We sell garden equipment online and want our own robotic lawn mower, one that needs no boundary wire. It's for people with lawns up to about 700 m² who won't bury a cable and won't put up a mast or beacons. They set down the dock, and the mower finishes the lawn within a day. It has to climb 40% slopes and cut a strip at least 160 mm wide. It should also cut to within 40 mm of one side of its own body, so little is left to trim along walls. The cutting height is set from the phone, over at least 35 to 70 mm.

Keep it under 720 mm long, 490 mm wide and 300 mm high, and under 15 kg so one person can carry it. It runs on 18 V and mows for 1.3 hours on a charge. It must park in the dock we already have, which gives 28 V at 3 A through two sprung prongs. They are 60 mm apart, about 130 mm above the ground, and reach in from the front. The mower lives outside and gets hosed down, so IP45, and it has to pass EN 50636-2-107 for robotic mowers.

Everything goes out by parcel, boxes get dropped, and returns eat our margin. So it must be electrically dead in the box, with nothing delicate sticking out. A customer should be able to change worn blades or a scratched outer panel at home with ordinary hand tools, without opening anything that keeps the water out. We plan 20,000 a year at a shop price of €899, which leaves about €350 to build one. How it's made, and by whom, is up to you.

# The design

**What the lawn asks**

1. **Load cases.** I plan on 13.3 kg and 0.58 m/s. A 40% slope is 21.8°, so gravity pulls with 13.3 × 9.81 × sin 21.8° = 48 N. I allow 12 N for grass, 60 N in all. A collision carries ½ × 13.3 × 0.58² = 2.2 J. A 180 mm cut at that speed covers 376 m²/h, or about 260 with 30% lost to overlap and turns. So 700 m² takes 2.7 h of mowing, in two runs on a new pack and three on an older one.

**Layout**

2. **Finding its way.** Precise satellite positioning needs a mast, which the brief rules out, or a paid correction service, and it fades under trees. Cameras alone are weak at dusk. A spinning LiDAR puts a moving turret on top, where a dropped box hits first. I take a solid-state flash LiDAR behind two flat panes in a low hood. It only looks forward, so the mower must turn to see behind itself.

3. **Disc to one side.** A centred 180 mm cut in a 440 mm body leaves 130 mm uncut at each side. A centred disc that reached to 40 mm would be 360 mm across and need about twice the blade power, which the running time can't afford. So one small disc sits 100 mm to the right of centre and 215 mm ahead of the axle.

4. **Two driven wheels, two casters.** Four driven wheels would climb better, but two more gearmotors add 2 × 0.85 = 1.7 kg. With their housings, and larger wheels in place of the casters, that passes 15 kg, and it costs more. The rear wheels drive and steer by their difference in speed.

**Axes**

5. **Wheels.** The slope needs 60 N × 0.111 m / 2 = 3.3 N m at each wheel. A 30 W brushless gearmotor, 72:1, gives 4 N m rated at 50 rpm and 7 peak.
   - Its shaft drives a separate 12 mm axle through a tongue, so knocks go into two 6001 bearings and not into the reducer.
   - A wheel carries about 44 N. A 50 N side push at the tyre puts 50 × 111 / 16 = 350 N on each bearing, and the weight adds up to 44 × 33 / 16 = 91 N, against about 2.4 kN static.

6. **Cutting height.** A threaded sleeve round the motor would be compact, but it holds the deck rigidly against humps. I hang the motor cup on two parallel 90 mm arms, 32 mm apart, which swing ±16° for 30 to 80 mm.
   - A Tr8 × 2 screw moves a lever, and the lower arm only rests on it, so the deck can ride up.
   - The deck weighs about 11 N, which puts 11 × 90 / 45 = 22 N on the nut.
   - The lift motor's rated 0.25 N m pushes about 290 N at a friction of 0.15. The driver limits it there. At the root of the lever's nose that gives 290 × 45 / 22 × 15 mm / 179 mm³ = 50 MPa, which the sharp corner can double, to near what moist PA6-GF30 bears; the corner must be rounded.
   - The thread locks itself at any friction above 2 / (π × 7) = 0.09. An F624 bearing keeps the thrust off the gearmotor.

7. **Blades.** Three swinging blades turn at 3,000 rpm. The motor's 0.2 N m at that speed is 63 W, for thick grass. Each blade pulls outward with about 18 N. If one breaks off, that much is unbalanced, against about 1.4 kN static for each of the motor's two 608 bearings.
   - Because the blades run close to the edge, a comb of seven runners lies under that side.
   - Its gaps are just under 8 mm: grass stands up through them, an adult's finger doesn't.

**Touching the world**

8. **Bumper, lift and stop.** The bumper moves 15 mm against two springs of 7.3 N/mm, pressed 1.5 mm at rest. They reach 241 N and take 2.0 J; the braking wheels take the rest. Each caster stem drops 8 mm when the nose is lifted. The stop button works two separate Hall switches through the closed lid, so no shaft pierces the seal.

9. **One sealed tub, loose skins.** The tub carries the drives, the battery and most of the boards. Its lid closes on foam squeezed by a third, with 14 screws. Housings have O-rings and lip seals, and a rubber bellows joins the moving cup to the tub. Cover and rear cover stand on hollow towers outside the seal, and the side guards hang from the tub's outer floor, so they come off without opening it.

10. **Power and wiring.** The bought 18 V, 5.5 Ah pack holds 99 Wh.
    - A latching switch under the tail breaks its plus lead for shipping.
    - The main board carries charger and motor drivers, the navigation board the compute module and the radio for the phone. The display board lies under the tinted window.
    - Looms run from nose to main board under two bars. The blade motor's cable has a free loop for the deck's travel.

**Making, at 20,000 a year**

- Cover, panels, strips, stop button, wheel rings and caps: moulded ASA, for sunlight. Display window and LiDAR panes: moulded PC.
- Tub, lid, hatch, bumper and bezel: moulded PC-ABS. The tub draws up and down, with one slide a side for the motor pads.
- Wheels, arms, lever, nut, bearing cap, cup and disc: moulded PA6-GF30. The arms' eyes, the cup's pin holes and the cap's bearing seat are reamed afterwards, and the nut is tapped. Tyres: TPE moulded onto the wheels. Caster wheels: two PA6 halves, welded.
- Side guards: moulded PP. Blade shield and comb: moulded PP-GF30.
- Drive housings and disc hub: die-cast A380, bored or tapped where they fit.
- Lift tower, caster forks, strap, LiDAR plate and clamp ring: stamped galvanised steel. Heat spreader: stamped aluminium. Blades: stamped 420 stainless, hardened and ground. Charging contacts: formed phosphor bronze, nickel plated.
- Axles and spacers: turned 303 stainless. Caster stems and pivot pins: cold-headed 304, the pins ground. One pin serves six pivots, and one bush serves twelve places.
- Bellows: pressed EPDM. Springs: coiled 304 wire. Gaskets, thermal pad and loom bars: die cut. Boards: FR4.
- Bought: motors, LiDAR, compute module, pack, switch, speaker, bearings, bushes, seals, magnets and screws.

**Assembly and service**

1. Fit caster bushes, main switch and bellows to the tub, then cup with motor, lift tower, lever, arms and bearing cap.
2. Build each wheel drive aside and screw it into the side wall. Fit contacts, bumper and casters.
3. Fit speaker and boards. Plug in the lid's four leads with the lid held 120 mm up, then close it.
4. Set the stop button on its springs. Lower the cover 14 mm ahead of its place and slide it back over the LiDAR's head. Add rear cover and guards.
5. Fit shield, hub, disc and comb from below, then battery, hatch and wheels.

Blades change with a hex key on the open side of the disc. Cover, rear cover and side guards are screwed on from below, and the top panel comes off with the cover, once the rain sensor's leads are unplugged from the display board. Two screws on the cutting side are reached through holes in the blade shield, with the comb off and the deck held at middle height.

**Check against the brief**

- No wire, mast or beacons: met in hardware; navigation to be tested.
- 700 m² in a day: 2.7 h of mowing and one or two charges of about 1.7 h, plus the slower last part; to be tested.
- 40% slope: torque met as drawn, 3.3 of 4 N m. Grip missed on damp grass: the driven wheels carry two thirds of the weight, 81 N on this slope, and the climb shifts about 15 N more onto them (48 N × 0.12 m / 0.39 m, with the centre of mass guessed at 0.12 m up). That needs a friction of 60 / 96 = 0.63, more than damp grass usually gives. Sharper tyre lugs and ballast behind the axle must make it up, within the 1.7 kg left for ballast and a larger comb; a pull test has to size them. At 15 kg the torque rises to (54.6 + 12) N × 0.111 m / 2 = 3.7 N m, so the motors' heat on a long climb is to be tested too.
- Cut width: met as drawn, 180 mm for 160; with a comb across the whole circle, to be tested.
- Distance to the side: met, 30 mm at middle height and 34 mm at both ends of the lift, with 40 allowed.
- Cutting height: met, 30 to 80 mm by motor for 35 to 70; setting it from the phone is to be tested.
- Size and mass: met, 649 × 440 × 268 mm and 13.3 kg, under 720 × 490 × 300 mm and 15 kg, before ballast and a larger comb.
- 18 V: met. 1.3 h: to be tested. 99 Wh / 68 W = 1.46 h, or 1.31 h with a tenth of the capacity gone. A 5 Ah pack would give 90 Wh / 68 W = 1.32 h, with no reserve for ageing; the price of 5.5 Ah is dearer cells and a tenth more charging time. A larger pack would pass 100 Wh, above which it ships as full dangerous goods, so an older one mows for less, and the buyer must say whether 1.3 h holds for it too; ballast and a larger comb draw on that tenth as well.
- Dock: fit met, contacts 60 mm apart with their lowest point at 130 mm; charging to be tested.
- IP45: to be tested; the display board lies above the lid, outside the seal, and first needs a coating, which isn't in the model yet. EN 50636-2-107: to be tested once the comb covers the whole blade circle; until then I count the guarding of the blades as missed. It also asks for a tilt sensor, which the main board must get.
- Dead in the box: met, the main switch breaks the pack's plus lead, and its button is recessed 5 mm. Nothing delicate sticking out: met, the LiDAR's panes lie 83 mm behind the bumper's nose. Parcel drops: to be tested.
- Changed at home: met for blades, covers and side guards. The red strips are bonded, so a scratched one means a new cover. Whether the bumper comes off past the casters is to be tested.
- €350: not costed; the bought parts, LiDAR first, must be priced at 20,000 a year. Two drives instead of four, moulded lift parts, and the shared pin and bush serve it.

One weak spot I don't accept: the comb covers only the outer 58 mm or so of the blade circle, and a small child's finger fits its gaps. It must span the whole circle, with gaps set by a child's test finger and runners stiff enough not to spread under it; some grass may stay standing, and a blade change then starts with taking it off. Its four screws therefore turn in metal inserts, as threads in bare plastic would wear out.

Weak spots still open: the blade motor sits inside the seal without any air flow, so a thermistor lets the controller slow it; its heat must be worked out. The charger's regulator runs hot in summer air and needs a heat spreader. A stalled lift loads its small bearing hard: 290 N of thrust, where a quarter of its static rating of under 0.5 kN is allowed, so the driver's limit must come down. All three are then to be tested.

**Next**

The model that follows still has the partial comb and the tyres without sharper lugs, and it has no ballast. The open points above hold up its release, these three first:

1. Redraw the blade guard and try it in tall grass.
2. Measure the wheels' pull on wet turf.
3. Get sample packs and time a full run, with the ballast and the new comb fitted.

design.py (build123d, millimetres) builds the pieces and their assembly, and ends with product, the parts list, where each made piece names the folder of its shop programs. Its other words: bodies: what moves as one, the first standing still; joins: how the copies of a body hold; joints: a tree, each at 0 in the pose drawn; after: joints that move first; lifted: off the floor for this move; stops: copies that meet at the end of a range; loops: pins that close a linkage; couples: gears, screws, belts and cables; rolls: how it runs on the floor; springs: their two ends; cables: drawn only; order: each copy with the way it comes from, and how far; show: about six seconds of the product at work; along: threaded on before the wire is fixed; slings: cloth or cord fast to two bodies; yearly: how many are made in a year; spec: the ratings, loads, sizes and flows of such a product; turn: leaves its place by turning; drives: what moves each axis. Part 1 of 4:

FILE: design.py
"""X to its left, y to the rear, z up; origin on the ground under the middle of the rear axle."""
import math

from build123d import *


# ---- Outside. An outline is a list of corners (u, v) or (u, v, radius); a symmetric one is given by its left half.
NOSE, TAIL, HALF_WIDTH, HEIGHT = -516, 133, 220, 268
WALL, THIN, SEAM = 3, 2.5, 0.4
SKIRT_Z, SKIRT_DRAFT = 109.5, 7
SKIRT_PLAN = [(0, -497, 1000), (134, -487, 60), (199, -410, 95), (203, -323, 600), (201, -40)]
SKIRT_EDGE = [(-470, SKIRT_Z), (-458, 124), (-326, 123), (-307, 139), (-289, 138), (-130, 138)]  # over strip and guard
ARCH_EDGE, ARCH_X = [(-119, 181), (-55, 233), (20, 233)], 150
STRIP_KNEE, STRIP_LAP = -322, 7
SLOT = [(76, SKIRT_Z - 5), (61, 137, 4)]
# Flank rows: y, crown z, valley edge (x, z), ridge (x, z), bulge, crest (x, z), foot of the step (x, z), rim (x, z), bulge of the scoop
FLANK = [
    (-502, 141, 56, 140, 72, 139, 1, 127, 133, 129, 131, 190, 114, 1),
    (-488, 154, 58, 153, 74, 152, 1, 126, 146, 128, 144, 190, 126, 1),
    (-473, 162, 61, 161, 77, 161, 1, 122, 156, 124, 154, 190, 133, 1),
    (-453, 169, 67, 168, 84, 173, 1, 115, 168, 117, 166, 190, 137, 2),
    (-428, 177, 74, 176, 92, 186, 1, 111, 181, 113, 179, 191, 143, 3),
    (-400, 185, 72, 185, 90, 199, 1, 113, 192, 115, 190, 193, 148, 3),
    (-375, 197, 66, 197, 86, 211, 1, 121, 200, 124, 197, 195, 152, 2),
    (-345, 214, 60, 214, 82, 224, 2, 139, 202, 144, 190, 196, 156, 1),
    (-315, 226, 54, 226, 78, 234, 4, 158, 195, 163, 177, 197, 161, 0),
    (-285, 236, 50, 236, 74, 241, 5, 172, 185, 177, 170, 197, 165, 0),
    (-258, 242, 46, 242, 70, 245, 6, 179, 177, 183, 170, 197, 167, 0),
    (-200, 250, 36, 250, 58, 251, 6, 181, 180, 185, 175, 197, 173, 0),
    (-150, 255, 30, 255, 48, 256, 5, 181, 186, 185, 181, 196, 178, 0),
    (-110, 256, 45, 256, 72, 256, 2, 181, 191, 185, 185, 195, 182, 0),
    (-75, 255, 78, 255, 110, 252, 0, 180, 194, 184, 187, 193, 184, 0),
    (-45, 254, 90, 254, 122, 252, 0, 170, 190, 174, 183, 190, 180, 0),
]
# Hood rows: y, crown z, top corner (x, z), its blend, foot (x, z), its blend
HOOD_FRONT = -422
HOOD = [
    (-427, 256, 74, 254, 9, 81, 188, 5),
    (-385, 262, 76, 260, 13, 87, 206, 8),
    (-350, 268, 78, 265, 16, 93, 219, 10),
    (-300, 274, 74, 272, 14, 99, 228, 11),
    (-230, 280, 57, 279, 10, 92, 236, 9),
    (-170, 282, 39, 281, 8, 78, 243, 6),
    (-115, 283, 20, 282, 6, 54, 252, 4),
]
DECK_Z, DECK_SEAM, SHOULDER_Z, SHOULDER_END = 231, 43, 245, 14
ROOF = [(-299, 257, 3.5), (-134, 251, 3.5), (-76, DECK_Z, 0), (90, DECK_Z, 0)]  # y, crown z, fall over 70 mm to the side
PANEL_PLAN = [(57, -343, 20), (80, -299, 25), (63, -137, 8), (122, -82, 35), (135, -48, 40)]
PANEL_X = PANEL_PLAN[-1][0]
SHOULDER_SECTION = [(204, 150), (203, 240, 4), (198, SHOULDER_Z, 5), (156, SHOULDER_Z, 5), (PANEL_X - 1, DECK_Z - 1)]
SHOULDER_SIDE = [(-157, 150), (-55, SHOULDER_Z + 1, 8)]
SHOULDER_PLAN = [(172, -150), (203.5, -56, 12), (203.5, -1, 6), (187, SHOULDER_END + 1)]
# Blends, each named by the middle of its edge
COVER_FILLETS = [([(76, -227, 251)], 4), ([(103, -105, 240)], 4), ([(0, -422, 256), (72, -422, 252), (78, -422, 220)], 1.5)]  # beside the top panel, and round the bezel
RIDGE_EDGES, RIDGE_BLEND = [(192, -88, 214), (145, -64, 237)], 4  # on the shoulder
VALLEY_EDGES, VALLEY_BLEND = [(157, -91, 212)], 14
RIM_BLEND, NOSE_CORNER = 5, 130  # where skirt and flanks meet
BEZEL_BACK, BEZEL_FACE = [(77, 182, 13), (73, 240, 20), (70.5, 252, 8)], [(55, 183, 4), (53, 232, 5), (43, 242, 5)]
BEZEL_SEAT, BEZEL_Y = -420, -433
PANE_W, PANE_H, PANE_Z, PANE_T, PANE_LEDGE = 44, 42, 217, 1.5, 2
PANES = {"receiver": (25, 225.5), "emitter": (15.5, 203.75)}  # height and middle
VENT_X, VENT_Z, VENT_W, VENT_H = 65, (199, 214, 229), 12, 13.6
DISPLAY_W, DISPLAY_D, DISPLAY_Y = 160, 108, -37
BUTTON_W, BUTTON_D, BUTTON_Y, BUTTON_TOP, BUTTON_FLAT, BUTTON_COLLAR = 128, 36, 57, 243, 44, (4.5, 1.5)
RAIN_X, RAIN_W, RAIN_D, RAIN_PITCH, RAIN_LUG_Z = 93, 22, 16, 8, 227
BUMPER_PLAN = [(0, NOSE - 7, 780), (141, -504, 70), (218, -420, 95), (HALF_WIDTH, -339, 5)]
BUMPER_Z, BUMPER_TOP = 55, 108
GUARD_SIDE = [(-306, 43, 4), (-113, 41, 4), (-132, 103), (-131, 137, 4), (-288, 137, 4), (-320, 108, 4), (-320, 57, 4)]
GUARD_FACE = [(216, 30), (214, 103), (197, 140)]
GUARD_PAD = (154, 44, 9, -226, 89)  # on the cutting side only
REAR_SIDE = [(TAIL - 2, 110), (TAIL - 4, 134, 10), (122, 187, 10), (82, 238, 6), (-20, 244)]
REAR_SECTION = [(189, 10), (186, 236, 4), (180, 243, 4), (154, 243, 4), (PANEL_X, DECK_Z)]
REAR_PLAN = [(191, -30), (191, 100, 10), (157, TAIL + 8)]
REAR_FACET = [(186, 48, 240), (182, 117, 188), (152, 82, 240)]
REAR_ARCH = [(-40, 231), (48, 231), (108, 183), (117, 130), (119, 66)]
WING_SECTION, WING_PLAN = [(216, 20), (214, 100, 4), (208, 111, 4), (160, 136, 4)], [(218, 50), (218, 122, 6), (200, TAIL, 15)]

# ---- Drive wheels; a wheel's own z runs outward from the tyre's outer face
AXLE_Z, WHEEL_X, WHEEL_TURN = 111, 211, (14, 166)
TYRE_R, TYRE_W, TYRE_BORE, LUGS, LUG_ROOT, LUG_TIP = 99, 48, 88, 18, 9, 3
RING_R, RING_IN, TAB_R, LOBE_ANGLE = 87.6, 74, 68, 38
RIM_R, RIM_FACE, DISH_R, WEB_Z, HUB_Z, CAP_Z, RING_SCREW_R = 93, -4.5, 83, -15, -29, -8.4, 76
SCREW_PAD, LATCH_R, LATCH_W, LATCH_T, BARB = 1.5, 67, 9, 1.5, 0.65

# ---- Wheel drives: 6001 bearings, DIN 3760 seal 16 x 28 x 7, 42 mm gearmotor; own z runs outward from the pad
PAD_X, PORT_D, FLANGE, FLANGE_T, PAD_SCREWS = 135, 54.4, (74, 66), 4, [(30, 26), (-30, 26), (-30, -26), (30, -26)]
GEARMOTOR_D, GEARMOTOR_L, MOTOR_FLANGE_D, MOTOR_PCD, MOTOR_PILOT = 42, 100, 54, 46, 30
BEARING_D, BEARING_W, BEARING_Z, SPACER_D, AXLE_D, AXLE_FLATS = 28, 8, (15, 31), 16, 12, 9
HOUSING_L, SEAL_W, COLLAR_D, COLLAR_Z, TONGUE, TONGUE_Z, AXLE_END = 46.5, 7, 17, 3, 5, 11, 73
AXLE_SHOULDER = WHEEL_X + WEB_Z - PAD_X  # the washer seats on it, so the nut is tightened on steel
BEARING_FLOAT = 0.2  # the housing's shoulder is this much narrower than the spacer, so the nut never loads the balls
ORING, AXLE_ORING, AXLE_GROOVE = (57, 2), (9.5, 1.5), (9.8, 2, 43)  # groove: root, width, middle

# ---- Casters; own origin on the swivel axis, on the ground
CASTER_AT, TRAIL, CASTER_R = (136, -404), 18, 41
SLEEVE_Z, STEM_D, STEM_TOP, CASTER_DROP, CROWN_Z, CROWN_W = (104, 140), 9.7, 161, 8, 101, 16
BUSH, BUSH_OVER, STEM_KEY = (10, 12, 16), 0.08, 5
GUSSET_T, GUSSET_Z, GUSSET_FLAT, GUSSET_AHEAD, GUSSET_BEHIND, SLEEVE_TIE = 3, SLEEVE_Z[1] - 1, 12, 54, 72, 20
FORK_T, FORK_IN, PIN_D, PIN_PLAY, PIN_GRIP = 3, 23, 6, 0.03, 52.7  # forks, tower and cup share one ground pin
PIN_BUSH, EYE_FACE, STEM_MAGNET = (PIN_D, 8, 4), FORK_IN - 1.3, (10, 20, 5)  # caster wheels and arms share one flanged bush
PIN_BUSH_BORE = PIN_D + 0.1  # as bought; it closes to E10 when the bush is pressed in

# ---- Tub and lid
TUB_WALL, FLOOR, FLOOR_TOP, RIM, SUMP_Z = 4, 117, 121, 152, 62
TUB_X, TUB_REAR = 125, 104
TUB_PLAN = [(118, -430, 22), (118, -345, 20), (166, -290, 25), (166, -150, 20), (TUB_X, -112, 15), (TUB_X, TUB_REAR, 22)]
SUMP_PLAN = [(TUB_X, -96, 20), (TUB_X, TUB_REAR, 22)]
APRON_PLAN = [(0, -487, 900), (129, -478, 50), (190, -406, 85), (193, -128, 6), (159, -118, 8), (159, -44, 3), (TUB_X - 2, -44), (TUB_X - 2, 44), (159, 44, 3), (159, 100, 10), (142, 121, 10)]
LID_SCREWS = [(85, -438.5), (126.5, -362), (174.5, -255), (174.5, -175), (133.5, -78), (133.5, 76), (50, 112.5)]
COVER_POSTS = [(107, -460, 143, 162), (178, -325, 143, 163), (181, -205, 152, 173), (144.5, -56, 208, 232.5)]  # x, y, top of the tower, end of the hole
REAR_POSTS = [(144.5, 56, 208, 232.5), (135, 105, 180, 203)]
BAFFLE_Y, UNDER_RIBS = -330, 10
GUARD_SCREWS = [(185, -280), (185, -232), (185, -150)]
LID_TOP, LID_DECK, HUMP_TOP, GROOVE_TOP = 208, 178, 234, 154.7
LID_SIDE = [(-440, 155), (-410, LID_DECK, 10), (-352, LID_DECK, 10), (-322, LID_TOP, 10), (82, LID_TOP, 10), (108, 175)]
LID_SECTION = [(172, 156), (120, LID_TOP, 12)]
HUMP = (168, 74, 10, 4, -215)
GROMMET_D, GROMMETS, CHARGE_GROMMET = 14, [(0, -305, LID_TOP), (-76, -35, LID_TOP)], (12, -408, 134)  # a JST GH plug passes the hole
SWITCH_AT, SWITCH_D = (-98, 63, SUMP_Z + 8), 19
VENT_AT, SPEAKER_AT = (60, -120), (82, -290)
TRAY_Z, TRAY_LOW, DRAIN_AT, DRAIN_D = 240, 220, (0, -275), 8
PANEL_SCREWS = [(45, -310, TRAY_Z, 253), (40, -155, TRAY_Z, 249), (106, -10, TRAY_LOW, 228.5)]
BEZEL_SCREWS = [(40, 193), (40, 234)]
POCKET, POCKET_TOP, CONTACT_AT, CONTACT_W, CONTACT_T = (140, 36, 5, 0, -466), 138, (30, -476), 14, 0.5
CONTACT_PATH, CONTACT_INSERT = [(-6, 0), (6, 0), (14, -8), (22, 0.07)], (7, 0.8, 4, 6)  # insert: flange, its thickness, body, length

# ---- Bumper and stop button
BUMPER_TRAVEL, BUMPER_POSTS, POST_D, BUMPER_YAW = 15, [(86, -454), (183, -362)], 8.6, 1.6
BUMPER_SHELF = [(66, -390, 6), (72, -440, 8), (135, -446, 20), (173, -404, 20), (173, -320)]
# Two springs of 7.3 N/mm take 2 J of the 2.25 J of a collision at full speed, at 240 N; the braking wheels take the rest
BUMPER_SPRING_AT, BUMPER_SPRING, BUMPER_MAGNET = (36, -446, 102.5), (16, 2, 38, 39.5), (60, -414)  # spring: outer, wire, fitted, free
SPRING_LUG, LUG_RAMP = 11, 3
BUTTON_TRAVEL, BUTTON_POST, BUTTON_MAGNET, BUTTON_RIM, BUTTON_SPRING = 5, 44, 15, 226, (15, 1, 18, 26)
MAGNET_D, MAGNET_T, MAGNET_SEAT = 8, 5, 8.15

# ---- Battery and boards
BATTERY, BAY_Y, BAY_TOP = (112, 46, 74), 55, 139
PACK_PLUG, PLUG_EARS, PLUG_Z, PLUG_IN, PLUG_PITCH = (24, 10, 0, 0, BAY_Y + 8), 18, 149, 7, 4
STRAP_X, STRAP_T, GASKET, GASKET_GAP = 67, 2, (160, 62, 5, 2), 1.4
HATCH_SCREWS = [(x, BAY_Y + y) for y in (-36, 36) for x in (-70, 0, 70)]
PCB = 1.6
MAIN_AT, MAIN_SIZE, MAIN_HOLES = (0, -37, 152), (120, 164), (96, 152)
NAV_AT, NAV_SIZE, NAV_HOLES = (0, -352, 132.5), (130, 70), (120, 60)
MODULE, MODULE_X, RADIO_X, SPREADER, SPREADER_HOLES = (40, 40, 3), -32, 35, (84, 90, 2), (60, 80)  # the spreader stays 16 from the antenna
PAD_T, PAD_GAP = 2, 1.6
DISPLAY_AT, DISPLAY_SIZE, DISPLAY_HOLES = (0, -36, 217), (120, 60), (110, 50)
KEYS, KEY_SIZE = [(18 * (k - 1.5), 24) for k in range(4)], 9
LANE_Z, LOOM_BARS, LOOM_PITCH, LOOM_Z = 134, [(-9.5, -255), (-9.5, -178)], 48, 136.4
HALL_SIZE, HALL_PIN, HALL_REACH, HALL_SOCKET = (34, 14, 1, 7), -7, 20, 9
MAIN_SOCKETS = {
    "battery": (-2.4, 74), "thermistor": (14, 74), "charge": (-19, -74), "left wheel": (52, 42), "right wheel": (-52, 42), "blade": (-52, -45), "lift": (52, -45), "navigation": (0, -74), "display": (-52, 0),
    "hall 1": (20, -74), "hall 2": (20, -65), "hall 3": (33, -74), "hall 4": (33, -65), "hall 5": (52, -20), "hall 6": (26, 74), "hall 7": (-26, 74),
}
NAV_SOCKETS, DISPLAY_SOCKETS = {"main": (24, 28), "lidar": (45, 28), "speaker": (56, 12)}, {"main": (-54, 0), "rain": (54, 8)}
# Field at the switch, at rest and worked: bumper 19 and under 6, caster 0.9 and 4.9, deck zero 5.5 and 91, stop button 4.9 and 10.8
TUB_HALLS = [(40, -417, 123.5, 0), (-40, -417, 123.5, 180), (89, CASTER_AT[1], 136, 0), (-89, CASTER_AT[1], 136, 180), (108, -215, 139, 180)]  # bumper, casters, deck zero
LID_HALLS = [(BUTTON_MAGNET + HALL_REACH, BUTTON_Y, 197, 180), (-BUTTON_MAGNET - HALL_REACH, BUTTON_Y, 197, 0)]
LIDAR, LIDAR_Y, LIDAR_Z, LIDAR_HOLES, PLATE_HOLES, PLATE = (90, 52, 55), -386, 189, (70, 32), (106, 26), (120, 46, 2)
LIDAR_GAP, LIDAR_FOAM, COVER_SLIDE = 1.3, 2, 14  # foam squeezed by a third; the cover is lowered this far ahead, and slid back over the LiDAR's head
LIDAR_FACE = BEZEL_Y + THIN + LIDAR_GAP

# ---- Cutting deck, drawn at the middle height; own origin on the spindle, on the ground
CUT_WIDTH, CUT_LOW, CUT_HIGH, CUT_EDGE = 180, 30, 80, 30
SPINDLE = (-(HALF_WIDTH - CUT_EDGE - CUT_WIDTH / 2), -215)
CUT_Z, LIFT = (CUT_LOW + CUT_HIGH) / 2, (CUT_HIGH - CUT_LOW) / 2
BLADE, BLADE_EYE, BLADE_R, BLADE_BEVEL = (35, 18, 0.6), 9, 63.5, 20
DISC_R, DISC_Z, DISC_PCD, DISC_HUB_Z, SHAFT_D, SHAFT_FLAT = 74, 57, 30, 60, 8, 3
SHIELD_R, SHIELD_Z, SHIELD_TOP, SHIELD_SCREW_R = 97, 63, 75.2, 24.5  # its skirt ends above the blades, so the grass meets them upright
GRILLE_EARS, GRILLE_R, GRILLE_SHIFT, GRILLE_END = [(103, 102), (110, 135), (110, 225), (103, 258)], 112, 9, -16  # ears: radius and angle
TINES, TINE_X, TINE_PITCH, TINE_T, TINE_Z, TIE_Y = 7, -32, 11, 3.6, (40, 48), 10
CUP_D, CUP_Z, CUP_FLOOR, CUP_TOP, BLADE_MOTOR, BLADE_MOTOR_PCD = 62, 76.5, 86.5, 157, (50, 58), 35
MOTOR_ORING = (42, 1.5)
WELL_R, WELL_TOP, CLAMP_R, BELLOWS_R, BELLOWS_FOLDS, RUBBER = 50.5, 126, 62, (35, 47), 5, 1.6
CLAMP_Z, BEAD_R, BEAD_D, BEAD_H = WELL_TOP + 1.3, WELL_R + 2, 1.2, 0.4  # the clamp ring squeezes only a bead under the bellows' flange
ARM, TAIL_ARM, ARM_Z, CUP_PIN, ARM_H, ARM_WEB = 90, 45, (164, 196), 38, 14, 2.8
PIVOT_X = SPINDLE[0] + CUP_PIN + ARM
TOWER_Z, TOWER_X, TOWER_SCREWS = 132, (-16, 75), [(x, y) for x in (-6, 67) for y in (-11, 11)]
LIFT_MOTOR, LIFT_PITCH, TRUNNION, TAIL_IN, TAIL_H, NUT_MAGNET = (25, 52), 2, 6, 8.3, 17, 14
LEVER_NOSE, OVER_LIFT = 22, 1.5  # the deck floats to this much above its highest setting
LEVER_KEEL = 13  # depth of the lever under the root of its nose
CAP_AXIS, CAP_SCREW_X, LIFT_BEARING, LIFT_BEARING_Z = 196, 11, (4, 13, 5), 191  # F624
LIFT_BEARING_SEAT = LIFT_BEARING[1] - 0.03
NUT_Z = ARM_Z[0]
ARM_SWING = math.degrees(math.asin(LIFT / ARM))
FLOAT_SWING = ARM_SWING + math.degrees(math.asin((LIFT + OVER_LIFT) / ARM))
NUT_TRAVEL = TAIL_ARM * math.tan(math.radians(ARM_SWING))
BIG, SMALL = 4.2, 2.9  # thread-forming screws, ISO 7049


# ---- Shape helpers
def both(half):
    """A symmetric outline from its left half."""
    return [*half, *[(-c[0], *c[1:]) for c in half[::-1] if c[0]]]


def mirrored(places):
    """Each place and its twin on the right side."""
    return [(side * p[0], *p[1:]) for p in places for side in (1, -1) if p[0] or side > 0]


def rect(w, h, r=0, x=0, y=0):
    return [(x + i * w / 2, y + j * h / 2, r) for i, j in ((1, -1), (1, 1), (-1, 1), (-1, -1))]


def grid(w, h, x=0, y=0):
    return [corner[:2] for corner in rect(w, h, 0, x, y)]


def circle(r, count, start=0, x=0, y=0):
    return [polar(r, start + k * 360 / count, x, y) for k in range(count)]


def polar(r, angle, x=0, y=0):
    return x + r * math.cos(math.radians(angle)), y + r * math.sin(math.radians(angle))


def outline(corners, grow=0):
    """A closed wire of lines and corner arcs, grown outward."""
    points = [Vector(*c[:2]) for c in corners]
    sense = math.copysign(1, sum(a.cross(b).Z for a, b in zip(points, points[1:] + points[:1])))
    turns = []
    for k, corner in enumerate(corners):
        a, b = (points[k] - points[k - 1]).normalized(), (points[(k + 1) % len(points)] - points[k]).normalized()
        tip = points[k] + (a + b).cross(Vector(0, 0, sense)) * (grow / (1 + a.dot(b)))
        r = max(corner[2] + grow * sense * math.copysign(1, a.cross(b).Z), 0.3) if corner[2:] and corner[2] else 0
        half = math.acos(max(-1, min(1, a.dot(b)))) / 2
        turns.append([tip - a * r * math.tan(half), tip + (b - a).normalized() * r * (1 / math.cos(half) - 1), tip + b * r * math.tan(half)] if r else [tip])
    edges = []
    for turn, following in zip(turns, turns[1:] + turns[:1]):
        edges += [Edge.make_three_point_arc(*turn)] if len(turn) > 1 else []
        edges.append(Edge.make_line(turn[-1], following[0]))
    return Wire(edges)


def tan(angle):
    return math.tan(math.radians(angle))


def prism(corners, z0, z1, draft=1, grow=0, on=Plane.XY):
    """An outline at z0, drawn to z1 and leaning in by its draft."""
    if not draft:
        return Solid.extrude(Face(on.offset(z0) * outline(corners, grow)), on.z_dir * (z1 - z0))
    straight = prism(corners, z0, z1, 0, grow, on)
    sides = [face for face in straight.faces() if abs(face.normal_at().dot(on.z_dir)) < 0.5]
    return straight.draft(sides, on.offset(z0), draft * math.copysign(1, z1 - z0))


def peg(x, y, z0, z1, d, draft=1, on=Plane.XY):
    """A round boss or hole, d across at z0, leaning in toward z1."""
    base = Plane(on.from_local_coords((x, y, z0)), x_dir=on.x_dir, z_dir=on.z_dir * math.copysign(1, z1 - z0))
    return Solid.make_cone(d / 2, d / 2 - abs(z1 - z0) * tan(draft), abs(z1 - z0), base) if draft else Solid.make_cylinder(d / 2, abs(z1 - z0), base)


def across(corners, x0=-300, x1=300, grow=0, draft=0):
    """A side outline (y, z), drawn along x."""
    return prism(corners, x0, x1, draft, grow, Plane.YZ)


def along(corners, y0=-600, y1=200, grow=0, draft=0):
    """A front outline (x, z), drawn along y."""
    return prism(corners, -y0, -y1, draft, grow, Plane.XZ)


def rib(a, b, z0, z1, t=2, on=Plane.XY):
    """A rib from a to b, t thick at its root z0."""
    a, b = Vector(*a), Vector(*b)
    side = Vector(0, 0, 1).cross(b - a).normalized() * t / 2
    return prism([(p.X, p.Y) for p in (a - side, b - side, b + side, a + side)], z0, z1, 0.6, on=on)


def boss(x, y, root, top, screw, on=Plane.XY):
    return peg(x, y, top, root, 2.15 * screw, -0.7, on)


def pilot(x, y, mouth, end, screw, on=Plane.XY):
    return peg(x, y, mouth, end, 0.79 * screw, 0.6, on)


def frame(corners, z0, z1, outer, inner, draft=1):
    """A wall that follows an outline, between two offsets of it."""
    return prism(corners, z0, z1, draft, outer).cut(prism(corners, z0, z1, -draft, inner)).solid()


def turned(corners, angle=360):
    """An outline (r, z), turned about z."""
    return Solid.revolve(Face(Plane.XZ * outline(corners)), angle, Axis.Z)


def common(first, *others):
    for other in others:
        first = first.intersect(other).solids()[0]
    return first


def evenly(rows, count):
    """Rows at even steps of y, on curves that pass through the given ones and never overshoot them."""
    steps = [b[0] - a[0] for a, b in zip(rows, rows[1:])]
    rates = [[(v - u) / h for u, v in zip(a, b)] for a, b, h in zip(rows, rows[1:], steps)]
    slopes = [rates[0], *([2 * p * q / (p + q) if p * q > 0 else 0 for p, q in zip(a, b)] for a, b in zip(rates, rates[1:])), rates[-1]]
    for i in range(count):
        y = rows[0][0] + i * sum(steps) / (count - 1)
        k = max(j for j in range(len(steps)) if rows[j][0] <= y)
        t, h = (y - rows[k][0]) / steps[k], steps[k]
        yield [(1 + 2 * t) * (1 - t) ** 2 * a + t * (1 - t) ** 2 * h * p + t * t * (3 - 2 * t) * b + t * t * (t - 1) * h * q for a, b, p, q in zip(rows[k], rows[k + 1], slopes[k], slopes[k + 1])]


def section(y, crown, curves, floor):
    """A symmetric section at y: a crowned top, Bezier curves down the left side, and a flat floor."""
    x, z = curves[0][0].X, curves[0][0].Y
    foot = Vector(curves[-1][-1].X, floor)
    left = [*curves, [curves[-1][-1], foot]]
    right = [[Vector(-p.X, p.Y) for p in curve[::-1]] for curve in left[::-1]]
    spans = [[Vector(-x, z), Vector(0, 2 * crown - z), Vector(x, z)], *left, [foot, right[0][0]], *right]
    spans = [[Vector(p.X, y, p.Y) for p in span] for span in spans]
    return Wire([Edge.make_bezier(*span) if len(span) > 2 else Edge.make_line(*span) for span in spans])


def bowed(a, b, bulge):
    """The middle control point of a curve from a to b that bulges upward."""
    return (a + b) / 2 + Vector(0, 0, 1).cross((b - a).normalized()) * 2 * bulge


def toward(a, b, distance):
    return a + (b - a).normalized() * distance


def edges_near(body, places):
    """The edge of the body whose middle lies nearest to each place, and to its twin."""
    return [min(body.edges(), key=lambda edge: (edge @ 0.5 - Vector(place)).length) for place in mirrored(places)]


def blend(body, edges, r):
    """A sliver that rounds a run of edges between free faces: cut from a ridge, or with r < 0 added in a valley."""
    run, sections, way = Wire(edges), [], math.copysign(1, r)
    count, lift = max(6, round(run.length / 11)), 0.03 * abs(r)
    for k in range(count + 1):
        share = (1.5 + (run.length - 3) * k / count) / run.length
        point = run @ share
        edge = min(edges, key=lambda edge: edge.distance_to(point))
        a, b = (face.normal_at(point) * way for face in body.faces() if edge in face.edges())
        a, b = (a, b) if a.cross(b).dot(run % share) > 0 else (b, a)
        reach, out = abs(r) * tan(a.get_angle(b) / 2), (a + b).normalized()
        start, end = (point + (n * n.dot(other) - other).normalized() * reach + n * lift for n, other in ((a, b), (b, a)))
        top = point + out * 0.6 * abs(r)
        sections.append(Wire([Edge.make_bezier(start, point + out * lift / 2, end), Edge.make_line(end, top), Edge.make_line(top, start)]))
    return Solid.make_loft(sections)


# ---- The skin. Each body is given at a depth t under the outside: 0 is the outside, WALL the room within.
def flank(t):
    sections = []
    for y, crown, *row in evenly(FLANK, 28):
        sink = Vector(-0.65 * t, -0.88 * t)
        valley, ridge, crest, foot, rim = (Vector(*row[k:k + 2]) + sink for k in (0, 2, 5, 7, 9))
        bow, scoop = bowed(ridge, crest, row[4]), bowed(foot, rim, row[11])
        lip, reach = min(3, (foot - crest).length / 3), (ridge.X - valley.X) / 2.5
        over, under = toward(crest, bow, lip), toward(crest, foot, lip)
        curves = [[valley, valley + (reach, 0), toward(ridge, bow, -reach), ridge], [ridge, bow, over], [over, crest, under], [under, foot], [foot, scoop, toward(rim, scoop, -14)]]
        sections.append(section(y + 0.4 * t, crown + sink.Y, curves, 90 - t))
    return Solid.make_loft(sections)


def hood_front(t, z):
    """y of the hood's front wall, which is thicker by the bezel's seat."""
    return HOOD_FRONT + t * (WALL + BEZEL_SEAT - HOOD_FRONT) / WALL + (z - PANE_Z) * tan(0.7)


def hood(t):
    sections = []
    for y, crown, top_x, top_z, blend, foot_x, foot_z, flare in evenly(HOOD, 12):
        top, foot = Vector(top_x - 0.9 * t, top_z - t), Vector(foot_x - 0.9 * t, foot_z - 0.6 * t)
        start, end = toward(top, Vector(0, 2 * crown - top_z - t), blend), toward(top, foot, blend)
        knee, toe = toward(foot, top, flare), foot + Vector(0.8, -0.6) * (flare + 3)
        sections.append(section(y - 0.3 * t, crown - t, [[start, top, end], [end, knee], [knee, foot, toe]], 150 - t))
    return common(Solid.make_loft(sections), across([(hood_front(t, 140), 140), (0, 140), (0, 300), (hood_front(t, 300), 300)]))


def roof(rows, t, floor=80):
    """All that lies under the crowned top of spine and deck."""
    reach = 230
    return Solid.make_loft([section(y, z - t, [[Vector(reach, z - t - fall * (reach / 70) ** 2), Vector(reach, floor + 1)]], floor) for y, z, fall in rows], ruled=True)


def skirt(t):
    low = SKIRT_Z - 9 - t
    return prism(both(SKIRT_PLAN), low, 290, SKIRT_DRAFT, (SKIRT_Z - low) * tan(SKIRT_DRAFT) - t)


def shoulders(t):
    side = [*SHOULDER_SIDE, (60, SHOULDER_Z + 1), (60, 150)]
    plan = both([*SHOULDER_PLAN, (SHOULDER_PLAN[-1][0], 50)])
    return common(along(both(SHOULDER_SECTION), grow=-t), across(side, grow=-t), prism(plan, 260, 140, -1, -t - 1.2))


def cover_body(t):
    with BuildPart() as body:
        add([flank(t), hood(t)])
        add(common(roof([(-520, 303, 2), (-351, HEIGHT - 0.5, 2), *ROOF], t - 0.5), skirt(t)), mode=Mode.INTERSECT)
        add(shoulders(t))
    return body.part


def cover_skin():
    """The outside, with the blends that its wall is thick enough for."""
    wall = skirt(0).shell()
    with BuildPart() as skin:
        add(cover_body(0))
        for places, r in COVER_FILLETS:
            fillet(edges_near(skin.part, places), r)
        rim = [edge for edge in skin.edges() if min((edge @ 0).Z, (edge @ 1).Z) > SLOT[1][1] and (edge @ 0.5).Y < ARCH_EDGE[0][0] and wall.distance_to(edge @ 0.5) < 0.01]
        runs = [[edge for edge in rim if ((edge @ 0.5).X > NOSE_CORNER) - ((edge @ 0.5).X < -NOSE_CORNER) == side] for side in (-1, 0, 1)]
        ridges = [*[blend(skin.part, run, RIM_BLEND) for run in runs], *[blend(skin.part, [edge], RIDGE_BLEND) for edge in edges_near(skin.part, RIDGE_EDGES)]]
        add([blend(skin.part, [edge], -VALLEY_BLEND) for edge in edges_near(skin.part, VALLEY_EDGES)])
        add(ridges, mode=Mode.SUBTRACT)
    return skin.part


def panel_plan(end):
    return both([*PANEL_PLAN, (PANEL_X, end)])


def tray(t):
    """The recess that takes the top panel."""
    floor = [(-400, TRAY_Z), (-138, TRAY_Z), (-80, TRAY_LOW), (90, TRAY_LOW), (90, 290), (-400, 290)]
    return common(prism(panel_plan(80), 280, 200, 1, t + 0.6), across(floor, grow=t))


def under_cover(lift=0):
    """All that lies under the cover's lower edge."""
    arch_front, arch_end = ARCH_EDGE[0], ARCH_EDGE[-1][0]
    low = [(-600, 0), (-600, SKIRT_Z), *SKIRT_EDGE, arch_front, (-100, 190), (100, 190), (100, 0)]
    arch = [(arch_front[0], 150), *ARCH_EDGE, (arch_end, 150)]
    return [across(low, grow=lift), across(arch, ARCH_X, 300, lift), across(arch, -300, -ARCH_X, lift), along(both(SLOT), -600, -470, lift)]


def hood_holes(front):
    """The LiDAR's opening and the holes of the bezel's screws."""
    back = BEZEL_SEAT + WALL + 1.5
    return [along(rect(PANE_W + 8, PANE_H + 6, 4, 0, PANE_Z), front, back, draft=1), *[peg(x, z, -front, -back, 3.3, 0, Plane.XZ) for x, z in mirrored(BEZEL_SCREWS)]]


DISPLAY_OPENING = (DISPLAY_SIZE[0] + 50, DISPLAY_SIZE[1] + 12 + 2 * COVER_SLIDE, 6, 0, DISPLAY_AT[1] + COVER_SLIDE)


def make_cover():
    posts = mirrored(COVER_POSTS)
    with BuildPart() as room:
        add(cover_body(WALL))
        add([tray(WALL), *[boss(x, y, end + 12, z, BIG) for x, y, z, end in posts]], mode=Mode.SUBTRACT)
    with BuildPart() as cover:
        add(cover_skin())
        add(room.part, mode=Mode.SUBTRACT)
        add([tray(0), *under_cover(), across(rect(100, 300, 0, SHOULDER_END + 50, 200))], mode=Mode.SUBTRACT)
        add(prism(rect(DISPLAY_OPENING[0] + 5, 30, 8, 0, DISPLAY_OPENING[4] - DISPLAY_OPENING[1] / 2 + 12.5), TRAY_LOW - 1, TRAY_LOW + 4))  # leads rain past the display
        add([
            along(both(BEZEL_BACK), BEZEL_SEAT, HOOD_FRONT - 2, 0.2, -1), *hood_holes(HOOD_FRONT - 2),
            prism(rect(*DISPLAY_OPENING), TRAY_LOW - 5, TRAY_LOW + 5, -1),  # for the display board
            *[peg(x, y, z - 5, z + 1, 3.3, 0) for x, y, z, _ in mirrored(PANEL_SCREWS)],
            *[pilot(x, y, z, end, BIG) for x, y, z, end in posts], peg(*DRAIN_AT, TRAY_Z - 5, TRAY_Z + 1, DRAIN_D, 0),
        ], mode=Mode.SUBTRACT)
    return cover.part


def panel_skin(t):
    return roof([(-390, 262, 3.5), *ROOF], t, 150)


def display_plan(grow):
    return prism(rect(DISPLAY_W, DISPLAY_D, 8, 0, DISPLAY_Y), 200, 260, 0, grow)


def button_hole():
    return prism(rect(BUTTON_W, BUTTON_D, 9, 0, BUTTON_Y), BUTTON_RIM - 2, 240, 0, 0.6)


def button_collar():
    return prism(rect(BUTTON_W, BUTTON_D, 9, 0, BUTTON_Y), DECK_Z - 0.5, DECK_Z + BUTTON_COLLAR[1], 45, BUTTON_COLLAR[0] + 0.5)


def rain_pad(z0, z1, grow=0):
    return prism(rect(RAIN_W, RAIN_D, 4, RAIN_X, DECK_SEAM), z0, z1, 1, grow)


ELECTRODES = [(RAIN_X + side * RAIN_PITCH / 2, DECK_SEAM) for side in (1, -1)]


def make_top_panel():
    with BuildPart() as panel:
        add(prism(panel_plan(DECK_SEAM), 200, 270, 0, -SEAM))
        add(panel_skin(0).fuse(button_collar()), mode=Mode.INTERSECT)
        ledge = display_plan(3).cut(panel_skin(THIN + 2))
        ribs = [rib((x, -325), (x, -145), 262, TRAY_Z + 3, 2) for x in (-20, 20)]
        bosses = [boss(x, y, top + 4, z, SMALL) for x, y, z, top in mirrored(PANEL_SCREWS)]
        add(panel_skin(THIN).cut(ledge, *ribs, *bosses), mode=Mode.SUBTRACT)
        add([display_plan(0).cut(panel_skin(THIN)), display_plan(-6), button_hole()], mode=Mode.SUBTRACT)
        # Rain sensor: a well with two electrodes
        add([rain_pad(DECK_Z - THIN, DECK_Z + 2.5), *[peg(x, y, RAIN_LUG_Z, DECK_Z - 1, 6.6, -1) for x, y in ELECTRODES]])
        add([rain_pad(DECK_Z + 3, DECK_Z, -2), *[peg(x, y, DECK_Z + 0.1, RAIN_LUG_Z - 1, 3.2, 0) for x, y in ELECTRODES]], mode=Mode.SUBTRACT)
        add([pilot(x, y, z, top, SMALL) for x, y, z, top in mirrored(PANEL_SCREWS)], mode=Mode.SUBTRACT)
    return panel.part


def make_display_window():
    with BuildPart() as window:
        add(display_plan(-SEAM))
        add(panel_skin(0), mode=Mode.INTERSECT)
        add(panel_skin(THIN - 0.05), mode=Mode.SUBTRACT)
    return window.part


def bezel_body(t):
    back, face = both(BEZEL_BACK), both(BEZEL_FACE)
    levels = [(back, BEZEL_SEAT + t, -t), (back, HOOD_FRONT - 1.5 + 0.8 * t, -t - 0.2), (face, BEZEL_Y + t, -0.9 * t)]
    return Solid.make_loft([Plane.XZ.offset(-y) * outline(shape, grow) for shape, y, grow in levels], ruled=True)


def pane_openings(origin=0):
    return [rect(PANE_W - 2 * PANE_LEDGE, h - 2 * PANE_LEDGE, 1, 0, z - origin) for h, z in PANES.values()]


def make_bezel():
    screws, sides = mirrored(BEZEL_SCREWS), (VENT_X, -VENT_X)
    with BuildPart() as bezel:
        add(bezel_body(0))
        backing = [along(rect(VENT_W + 14, VENT_Z[-1] - VENT_Z[0] + VENT_H + 4, 2, x * 1.075, VENT_Z[1]), BEZEL_Y, BEZEL_SEAT + 4, draft=1) for x in sides]
        bosses = [boss(x, z, -BEZEL_Y, -BEZEL_SEAT, SMALL, Plane.XZ) for x, z in screws]
        add(bezel_body(THIN).cut(*backing, *bosses), mode=Mode.SUBTRACT)
        add([along(rect(VENT_W, VENT_H, 1, x, z), BEZEL_Y, BEZEL_SEAT - 1.8, draft=1) for z in VENT_Z for x in sides], mode=Mode.SUBTRACT)
        # A seat and an opening for each pane; the bar between them keeps the flash from the receiver
        add([along(rect(PANE_W, h, 1, 0, z), BEZEL_Y, BEZEL_Y + PANE_T) for h, z in PANES.values()] + [along(shape, BEZEL_Y, BEZEL_Y + 4) for shape in pane_openings()], mode=Mode.SUBTRACT)
        add([pilot(x, z, -BEZEL_SEAT, -BEZEL_Y - 3, SMALL, Plane.XZ) for x, z in screws], mode=Mode.SUBTRACT)
    return bezel.part


def pane(height):
    with BuildPart() as glass:
        with BuildSketch():
            RectangleRounded(PANE_W - SEAM, height - SEAM, 1)
        extrude(amount=PANE_T + 0.3)
    return glass.part


def make_lidar_window():
    return pane(PANES["receiver"][0])


def make_emitter_window():
    return pane(PANES["emitter"][0])


def make_lidar_gasket():
    """Black foam between LiDAR and bezel: it parts the two light paths, and keeps damp from the panes"""
    with BuildPart() as gasket:
        with BuildSketch():
            RectangleRounded(PANE_W + 2, PANE_H + 2, 3)
            add([Face(outline(shape)) for shape in pane_openings(PANE_Z)], mode=Mode.SUBTRACT)
        extrude(amount=LIDAR_FOAM)
    return gasket.part


def bumper_body(t):
    return prism(both(BUMPER_PLAN), BUMPER_Z - t, BUMPER_TOP - t, 1.5, -t)


def make_bumper():
    (spring_x, spring_y, spring_z), (coil, _, fitted, free) = BUMPER_SPRING_AT, BUMPER_SPRING
    troughs, beds = ([rect(coil + 1, length, 0, x, spring_y + length / 2) for x in (spring_x, -spring_x)] for length in (fitted + SPRING_LUG + 1, free + 0.5))
    with BuildPart() as bumper:
        add(bumper_body(0))
        fillet(bumper.faces().sort_by(Axis.Z)[-1].edges(), 1.5)
        gussets = [rib((x, -520), (x, -490), BUMPER_TOP, 70, 2.2) for x, in mirrored([(16,), (spring_x,), (60,)])]
        gussets += [rib((x, -492), (x, end), BUMPER_TOP, 90, 2) for x, end in mirrored([(16, -394), (spring_x, spring_y - 1), (60, -428)])]
        add(bumper_body(WALL).cut(*gussets), mode=Mode.SUBTRACT)
        add(prism(both(BUMPER_SHELF), BUMPER_TOP + 1, BUMPER_Z - 1, -1), mode=Mode.SUBTRACT)
        # Spring troughs, magnet seats, and guide slots wide enough that a knock on a corner swings it without jamming
        add([prism(shape, BUMPER_TOP - 1, spring_z - coil / 2 - 3, 1, 3) for shape in troughs])
        add([peg(x, y, BUMPER_TOP - 1, FLOOR - 1.5, MAGNET_D + 4.5) for x, y in mirrored([BUMPER_MAGNET])])
        add([
            *[prism(shape, spring_z - coil / 2 + 1.2, BUMPER_TOP + 1, -0.6, -0.04) for shape in troughs],
            *[prism(shape, spring_z - coil / 2 - 0.3, spring_z - coil / 2 + 1.2, 0, -0.04) for shape in beds],  # holds the free spring under the ramp of the tub's lug
            *[peg(x, y, FLOOR, FLOOR - 1.5 - MAGNET_T, MAGNET_SEAT, 0) for x, y in mirrored([BUMPER_MAGNET])],
            *[peg(x, y, FLOOR, BUMPER_TOP, MAGNET_D - 2) for x, y in mirrored([BUMPER_MAGNET])],
            *[prism(rect(POST_D + BUMPER_YAW, POST_D + 0.1 + BUMPER_TRAVEL, 4, x, y - BUMPER_TRAVEL / 2), BUMPER_TOP - 5, BUMPER_TOP + 1, 0) for x, y in mirrored(BUMPER_POSTS)],
            *[peg(x, y, BUMPER_TOP - 5, BUMPER_TOP + 1, 12, 0) for x, y, *_ in mirrored(COVER_POSTS[:1])],
        ], mode=Mode.SUBTRACT)
    return bumper.part


GUARD_RIM = [(204, 20), (204, 100), (196, 125), (196, 150)]  # inner edge
GUARD_RETURN = [(-318, 106), (-318, 57), (-306, 45)]
TAB_W, TAB_END = 20, 166
GUARD_BRACKET = [(214, 44), (212.5, 103), (206.5, FLOOR - 1), (TAB_END, FLOOR - 1), (TAB_END, 110), (184, 103.5), (197, 103.5), (203, 97), (205, 44)]


def guard_body(t):
    return common(across(GUARD_SIDE, 195 - t, 220, -t, 1), along([*GUARD_FACE, (150, 140), (150, 30)], grow=-t))


def make_left_guard():
    with BuildPart() as guard:
        add(guard_body(0))
        add([guard_body(WALL), along([*GUARD_RIM, (150, 150), (150, 20)])], mode=Mode.SUBTRACT)
        # Tabs under the tub's apron, each between two brackets
        add([across(rect(TAB_W, 3.3, 0, y, FLOOR - 1.55), 207, TAB_END, draft=0.5) for _, y in GUARD_SCREWS])
        add([common(across(rect(2.3, 100, 0, y + side * (TAB_W / 2 - 1.8), 80), 215, TAB_END - 1, draft=0.5), along(GUARD_BRACKET)) for _, y in GUARD_SCREWS for side in (1, -1)])
        add([rib(a, b, 207, 178, 2.8, Plane.YZ) for a, b in zip(GUARD_RETURN, GUARD_RETURN[1:])])  # closes the gap behind the bumper
        add([peg(x, y, FLOOR - 5, FLOOR + 1, 4.4, -1) for x, y in GUARD_SCREWS], mode=Mode.SUBTRACT)
    return guard.part


def make_right_guard():
    with BuildPart() as guard:
        add(make_left_guard())
        face = [*GUARD_FACE, (150, 140), (150, 30)]
        add(common(across(rect(*GUARD_PAD), HALF_WIDTH, 205, -1, -10), along(face, grow=1)).cut(along(face, grow=-1)))
        mirror(about=Plane.YZ, mode=Mode.REPLACE)
    return guard.part


def make_left_strip():
    shape = [*SKIRT_EDGE[:5], (STRIP_KNEE, SKIRT_Z)]
    lap = [(shape[1][0], SKIRT_Z + 2), (shape[1][0] + 4, shape[1][1] + STRIP_LAP), (STRIP_KNEE - 6, shape[2][1] + STRIP_LAP), (STRIP_KNEE - 2, SKIRT_Z + 2)]
    with BuildPart() as strip:
        add(common(skirt(-0.2), across(shape, 140, 215, -0.1, 0.5)))
        add(common(skirt(WALL + 0.05), across(lap, 140, 215, 0, 0.5)))  # bonded behind the skirt
        add([skirt(WALL + 1.4), common(skirt(2.2), across(shape, 140, 215, -2.2, 0.5))], mode=Mode.SUBTRACT)
    return strip.part


def make_right_strip():
    with BuildPart() as strip:
        add(make_left_strip())
        mirror(about=Plane.YZ, mode=Mode.REPLACE)
    return strip.part


def rear_body(t):
    a, b, c = (Vector(*p) for p in REAR_FACET)
    facet = Plane(a, z_dir=(b - a).cross(c - a)).offset(-t)
    twin = Plane(facet.origin - (2 * facet.origin.X, 0, 0), z_dir=facet.z_dir - (2 * facet.z_dir.X, 0, 0))
    with BuildPart() as body:
        add(common(across([*REAR_SIDE, (-20, 20), (TAIL - 0.5, 20)], grow=-t), along(both(REAR_SECTION), grow=-t), prism(both(REAR_PLAN), 10, 260, 1, -t)))
        split(bisect_by=facet, keep=Keep.BOTTOM)
        split(bisect_by=twin, keep=Keep.BOTTOM)
        add(common(along(both(WING_SECTION), 60, 150, -t), prism(both(WING_PLAN), REAR_ARCH[-1][1] - 2, 150, 1, -t)))
    return body.part


def under_rear(lift=0):
    low = REAR_ARCH[-1][1]
    arch = [*REAR_ARCH, (200, low), (200, 0), (-40, 0)]
    return [across(arch, ARCH_X, 300, lift), across(arch, -300, -ARCH_X, lift), prism(rect(2 * ARCH_X + 2, 400), 0, low + lift, 0)]


def make_rear_cover():
    posts = mirrored(REAR_POSTS)
    with BuildPart() as rear:
        add([rear_body(0), button_collar()])
        bosses = [boss(x, y, end + 15, z, BIG) for x, y, z, end in posts]
        ribs = [rib((x, 123), (x, 140), 190, 126, 2.2) for x in (-95, -25, 25, 95)]
        add(rear_body(WALL).cut(*bosses, *ribs), mode=Mode.SUBTRACT)
        front = both([(300, -100), (300, SHOULDER_END), (PANEL_X, SHOULDER_END), (PANEL_X, DECK_SEAM)])
        add([*under_rear(), prism(front, 0, 300, 0, SEAM / 2), button_hole(), rain_pad(DECK_Z - 5, DECK_Z + 2, SEAM)], mode=Mode.SUBTRACT)
        add([pilot(x, y, z, end, BIG) for x, y, z, end in posts], mode=Mode.SUBTRACT)
    return rear.part

def make_stop_button():
    plan, socket_z = rect(BUTTON_W, BUTTON_D, 9), LID_TOP + BUTTON_TRAVEL
    posts, magnets = mirrored([(BUTTON_POST, 0)]), mirrored([(BUTTON_MAGNET, 0)])
    with BuildPart() as button:
        add(prism(plan, BUTTON_RIM, BUTTON_TOP, 3))
        chamfer(button.faces().sort_by(Axis.Z)[-1].edges(), 1.8)
        add(along(both([(80, 200), (80, BUTTON_TOP - 2), (BUTTON_FLAT, BUTTON_TOP - 0.5), (BUTTON_FLAT - 0.5, BUTTON_TOP + 1)]), -40, 40), mode=Mode.INTERSECT)
        add(prism(plan, BUTTON_RIM, DECK_Z - WALL, 0, 3))  # stops under the rear cover
        add(prism(plan, BUTTON_RIM, BUTTON_TOP - 3.5, 3, -THIN), mode=Mode.SUBTRACT)
        # Guide sockets with spring ribs, and magnet tubes
        add([peg(x, y, socket_z, BUTTON_TOP - 3, 11, -0.9) for x, y in posts] + [peg(x, y, socket_z + 0.5, BUTTON_TOP - 3, 11.2, -0.9) for x, y in magnets])
        add([rib((x, -BUTTON_D / 2 + 1.5), (x, BUTTON_D / 2 - 1.5), BUTTON_TOP - 3, BUTTON_RIM) for x, _ in posts])
        add([peg(x, y, socket_z, BUTTON_TOP - 3.5, 7.9, 0.8) for x, y in posts] + [peg(x, y, socket_z, BUTTON_TOP - 3.5, MAGNET_D - 1, 1) for x, y in magnets], mode=Mode.SUBTRACT)
        add([peg(x, y, socket_z, socket_z + 0.5 + MAGNET_T, MAGNET_SEAT, 0) for x, y in magnets], mode=Mode.SUBTRACT)
    return button.part


# ---- Chassis
SIDES = [Plane((0, 0, AXLE_Z), x_dir=(0, side, 0), z_dir=(side, 0, 0)) for side in (1, -1)]
CLAMP_SCREWS = circle(CLAMP_R, 4, 45, *SPINDLE)
TOWER_FEET = [(PIVOT_X + x, SPINDLE[1] + y) for x, y in TOWER_SCREWS]
LIFT_AT = (PIVOT_X + TAIL_ARM, SPINDLE[1])
MODULE_AT = (NAV_AT[0] + MODULE_X, NAV_AT[1], NAV_AT[2] + PCB)
SPREADER_Z = MODULE_AT[2] + MODULE[2] + PAD_GAP
SPREADER_SCREWS = grid(*SPREADER_HOLES, *MODULE_AT[:2])
LOOM_SCREWS = [(x + side * LOOM_PITCH / 2, y) for x, y in LOOM_BARS for side in (1, -1)]
PLUG_SCREWS = mirrored([(PLUG_EARS, PACK_PLUG[4])])


def hall_seats(places, root):
    """A boss and a locating pin for each Hall board."""
    for x, y, z, angle in places:
        pin, up = polar(HALL_PIN, angle, x, y), math.copysign(1, z - root)
        yield from (boss(x, y, root, z, SMALL), peg(*pin, z, root, 3.4, -0.7), peg(*pin, z, z + 2.2 * up, 2))


def tower(x, y, top, t):
    """A hollow tower under a cover's boss; its screw goes in from below."""
    return peg(x, y, top - t, FLOOR + (-1 if t else 1), 15.5 - 2 * t, -0.8)


def bay(t):
    return prism(rect(BATTERY[0] + 3, BATTERY[1] + 3, 4, 0, BAY_Y), SUMP_Z + (1 if t else -1), BAY_TOP + t, 0.7, t)


def pocket():
    """The hood over the charging contacts."""
    return prism(rect(*POCKET), FLOOR + 1, POCKET_TOP + WALL, 1)


def wells(t):
    """Two hollows in the underside, out of the way of stones and spray: for the charging leads' grommet and the main switch."""
    (x, y, z), (u, v, w) = CHARGE_GROMMET, SWITCH_AT
    return [peg(x, y, z - WALL + t, FLOOR + (1 if t else -1), GROMMET_D + 6 + 2 * t, -1), peg(u, v, w + t, SUMP_Z + (1 if t else -1), SWITCH_D + 6 + 2 * t, -1)]


def spring_lug(x):
    """Its ramp presses the spring to its fitted length as the bumper is put on."""
    (_, y, z), (coil, _, fitted, _) = BUMPER_SPRING_AT, BUMPER_SPRING
    y, low = y + fitted, z - 2 * LUG_RAMP
    side = across([(y - 0.15, FLOOR + 1), (y, low + LUG_RAMP), (y + LUG_RAMP, low), (y + LUG_RAMP + 2, low), (y + SPRING_LUG, BUMPER_TOP), (y + 2 * SPRING_LUG, FLOOR + 1)])
    return common(side, prism(rect(coil - 1, 80, 0, x, y), FLOOR + 1, low - 1, 0.6)).cut(prism(rect(coil - 6.4, 40, 0, x, y + 20 + WALL), FLOOR, low - 1, -0.6)).solid()


def sleeve_ribs(x, y):
    """A caster's sleeve is tied to the wall; gussets that run out into the apron, ahead and behind, take the knock of an edge."""
    side = [(y - GUSSET_AHEAD, FLOOR_TOP - 1), (y + GUSSET_BEHIND, FLOOR_TOP - 1), (y + GUSSET_FLAT, GUSSET_Z), (y - GUSSET_FLAT, GUSSET_Z)]
    gussets = common(across(side), rib((x, y - GUSSET_BEHIND), (x, y + GUSSET_BEHIND + 1), FLOOR + 1, SLEEVE_Z[1], GUSSET_T))
    return gussets, rib((x, y), (x - math.copysign(SLEEVE_TIE, x), y), FLOOR + 1, GUSSET_Z, GUSSET_T)
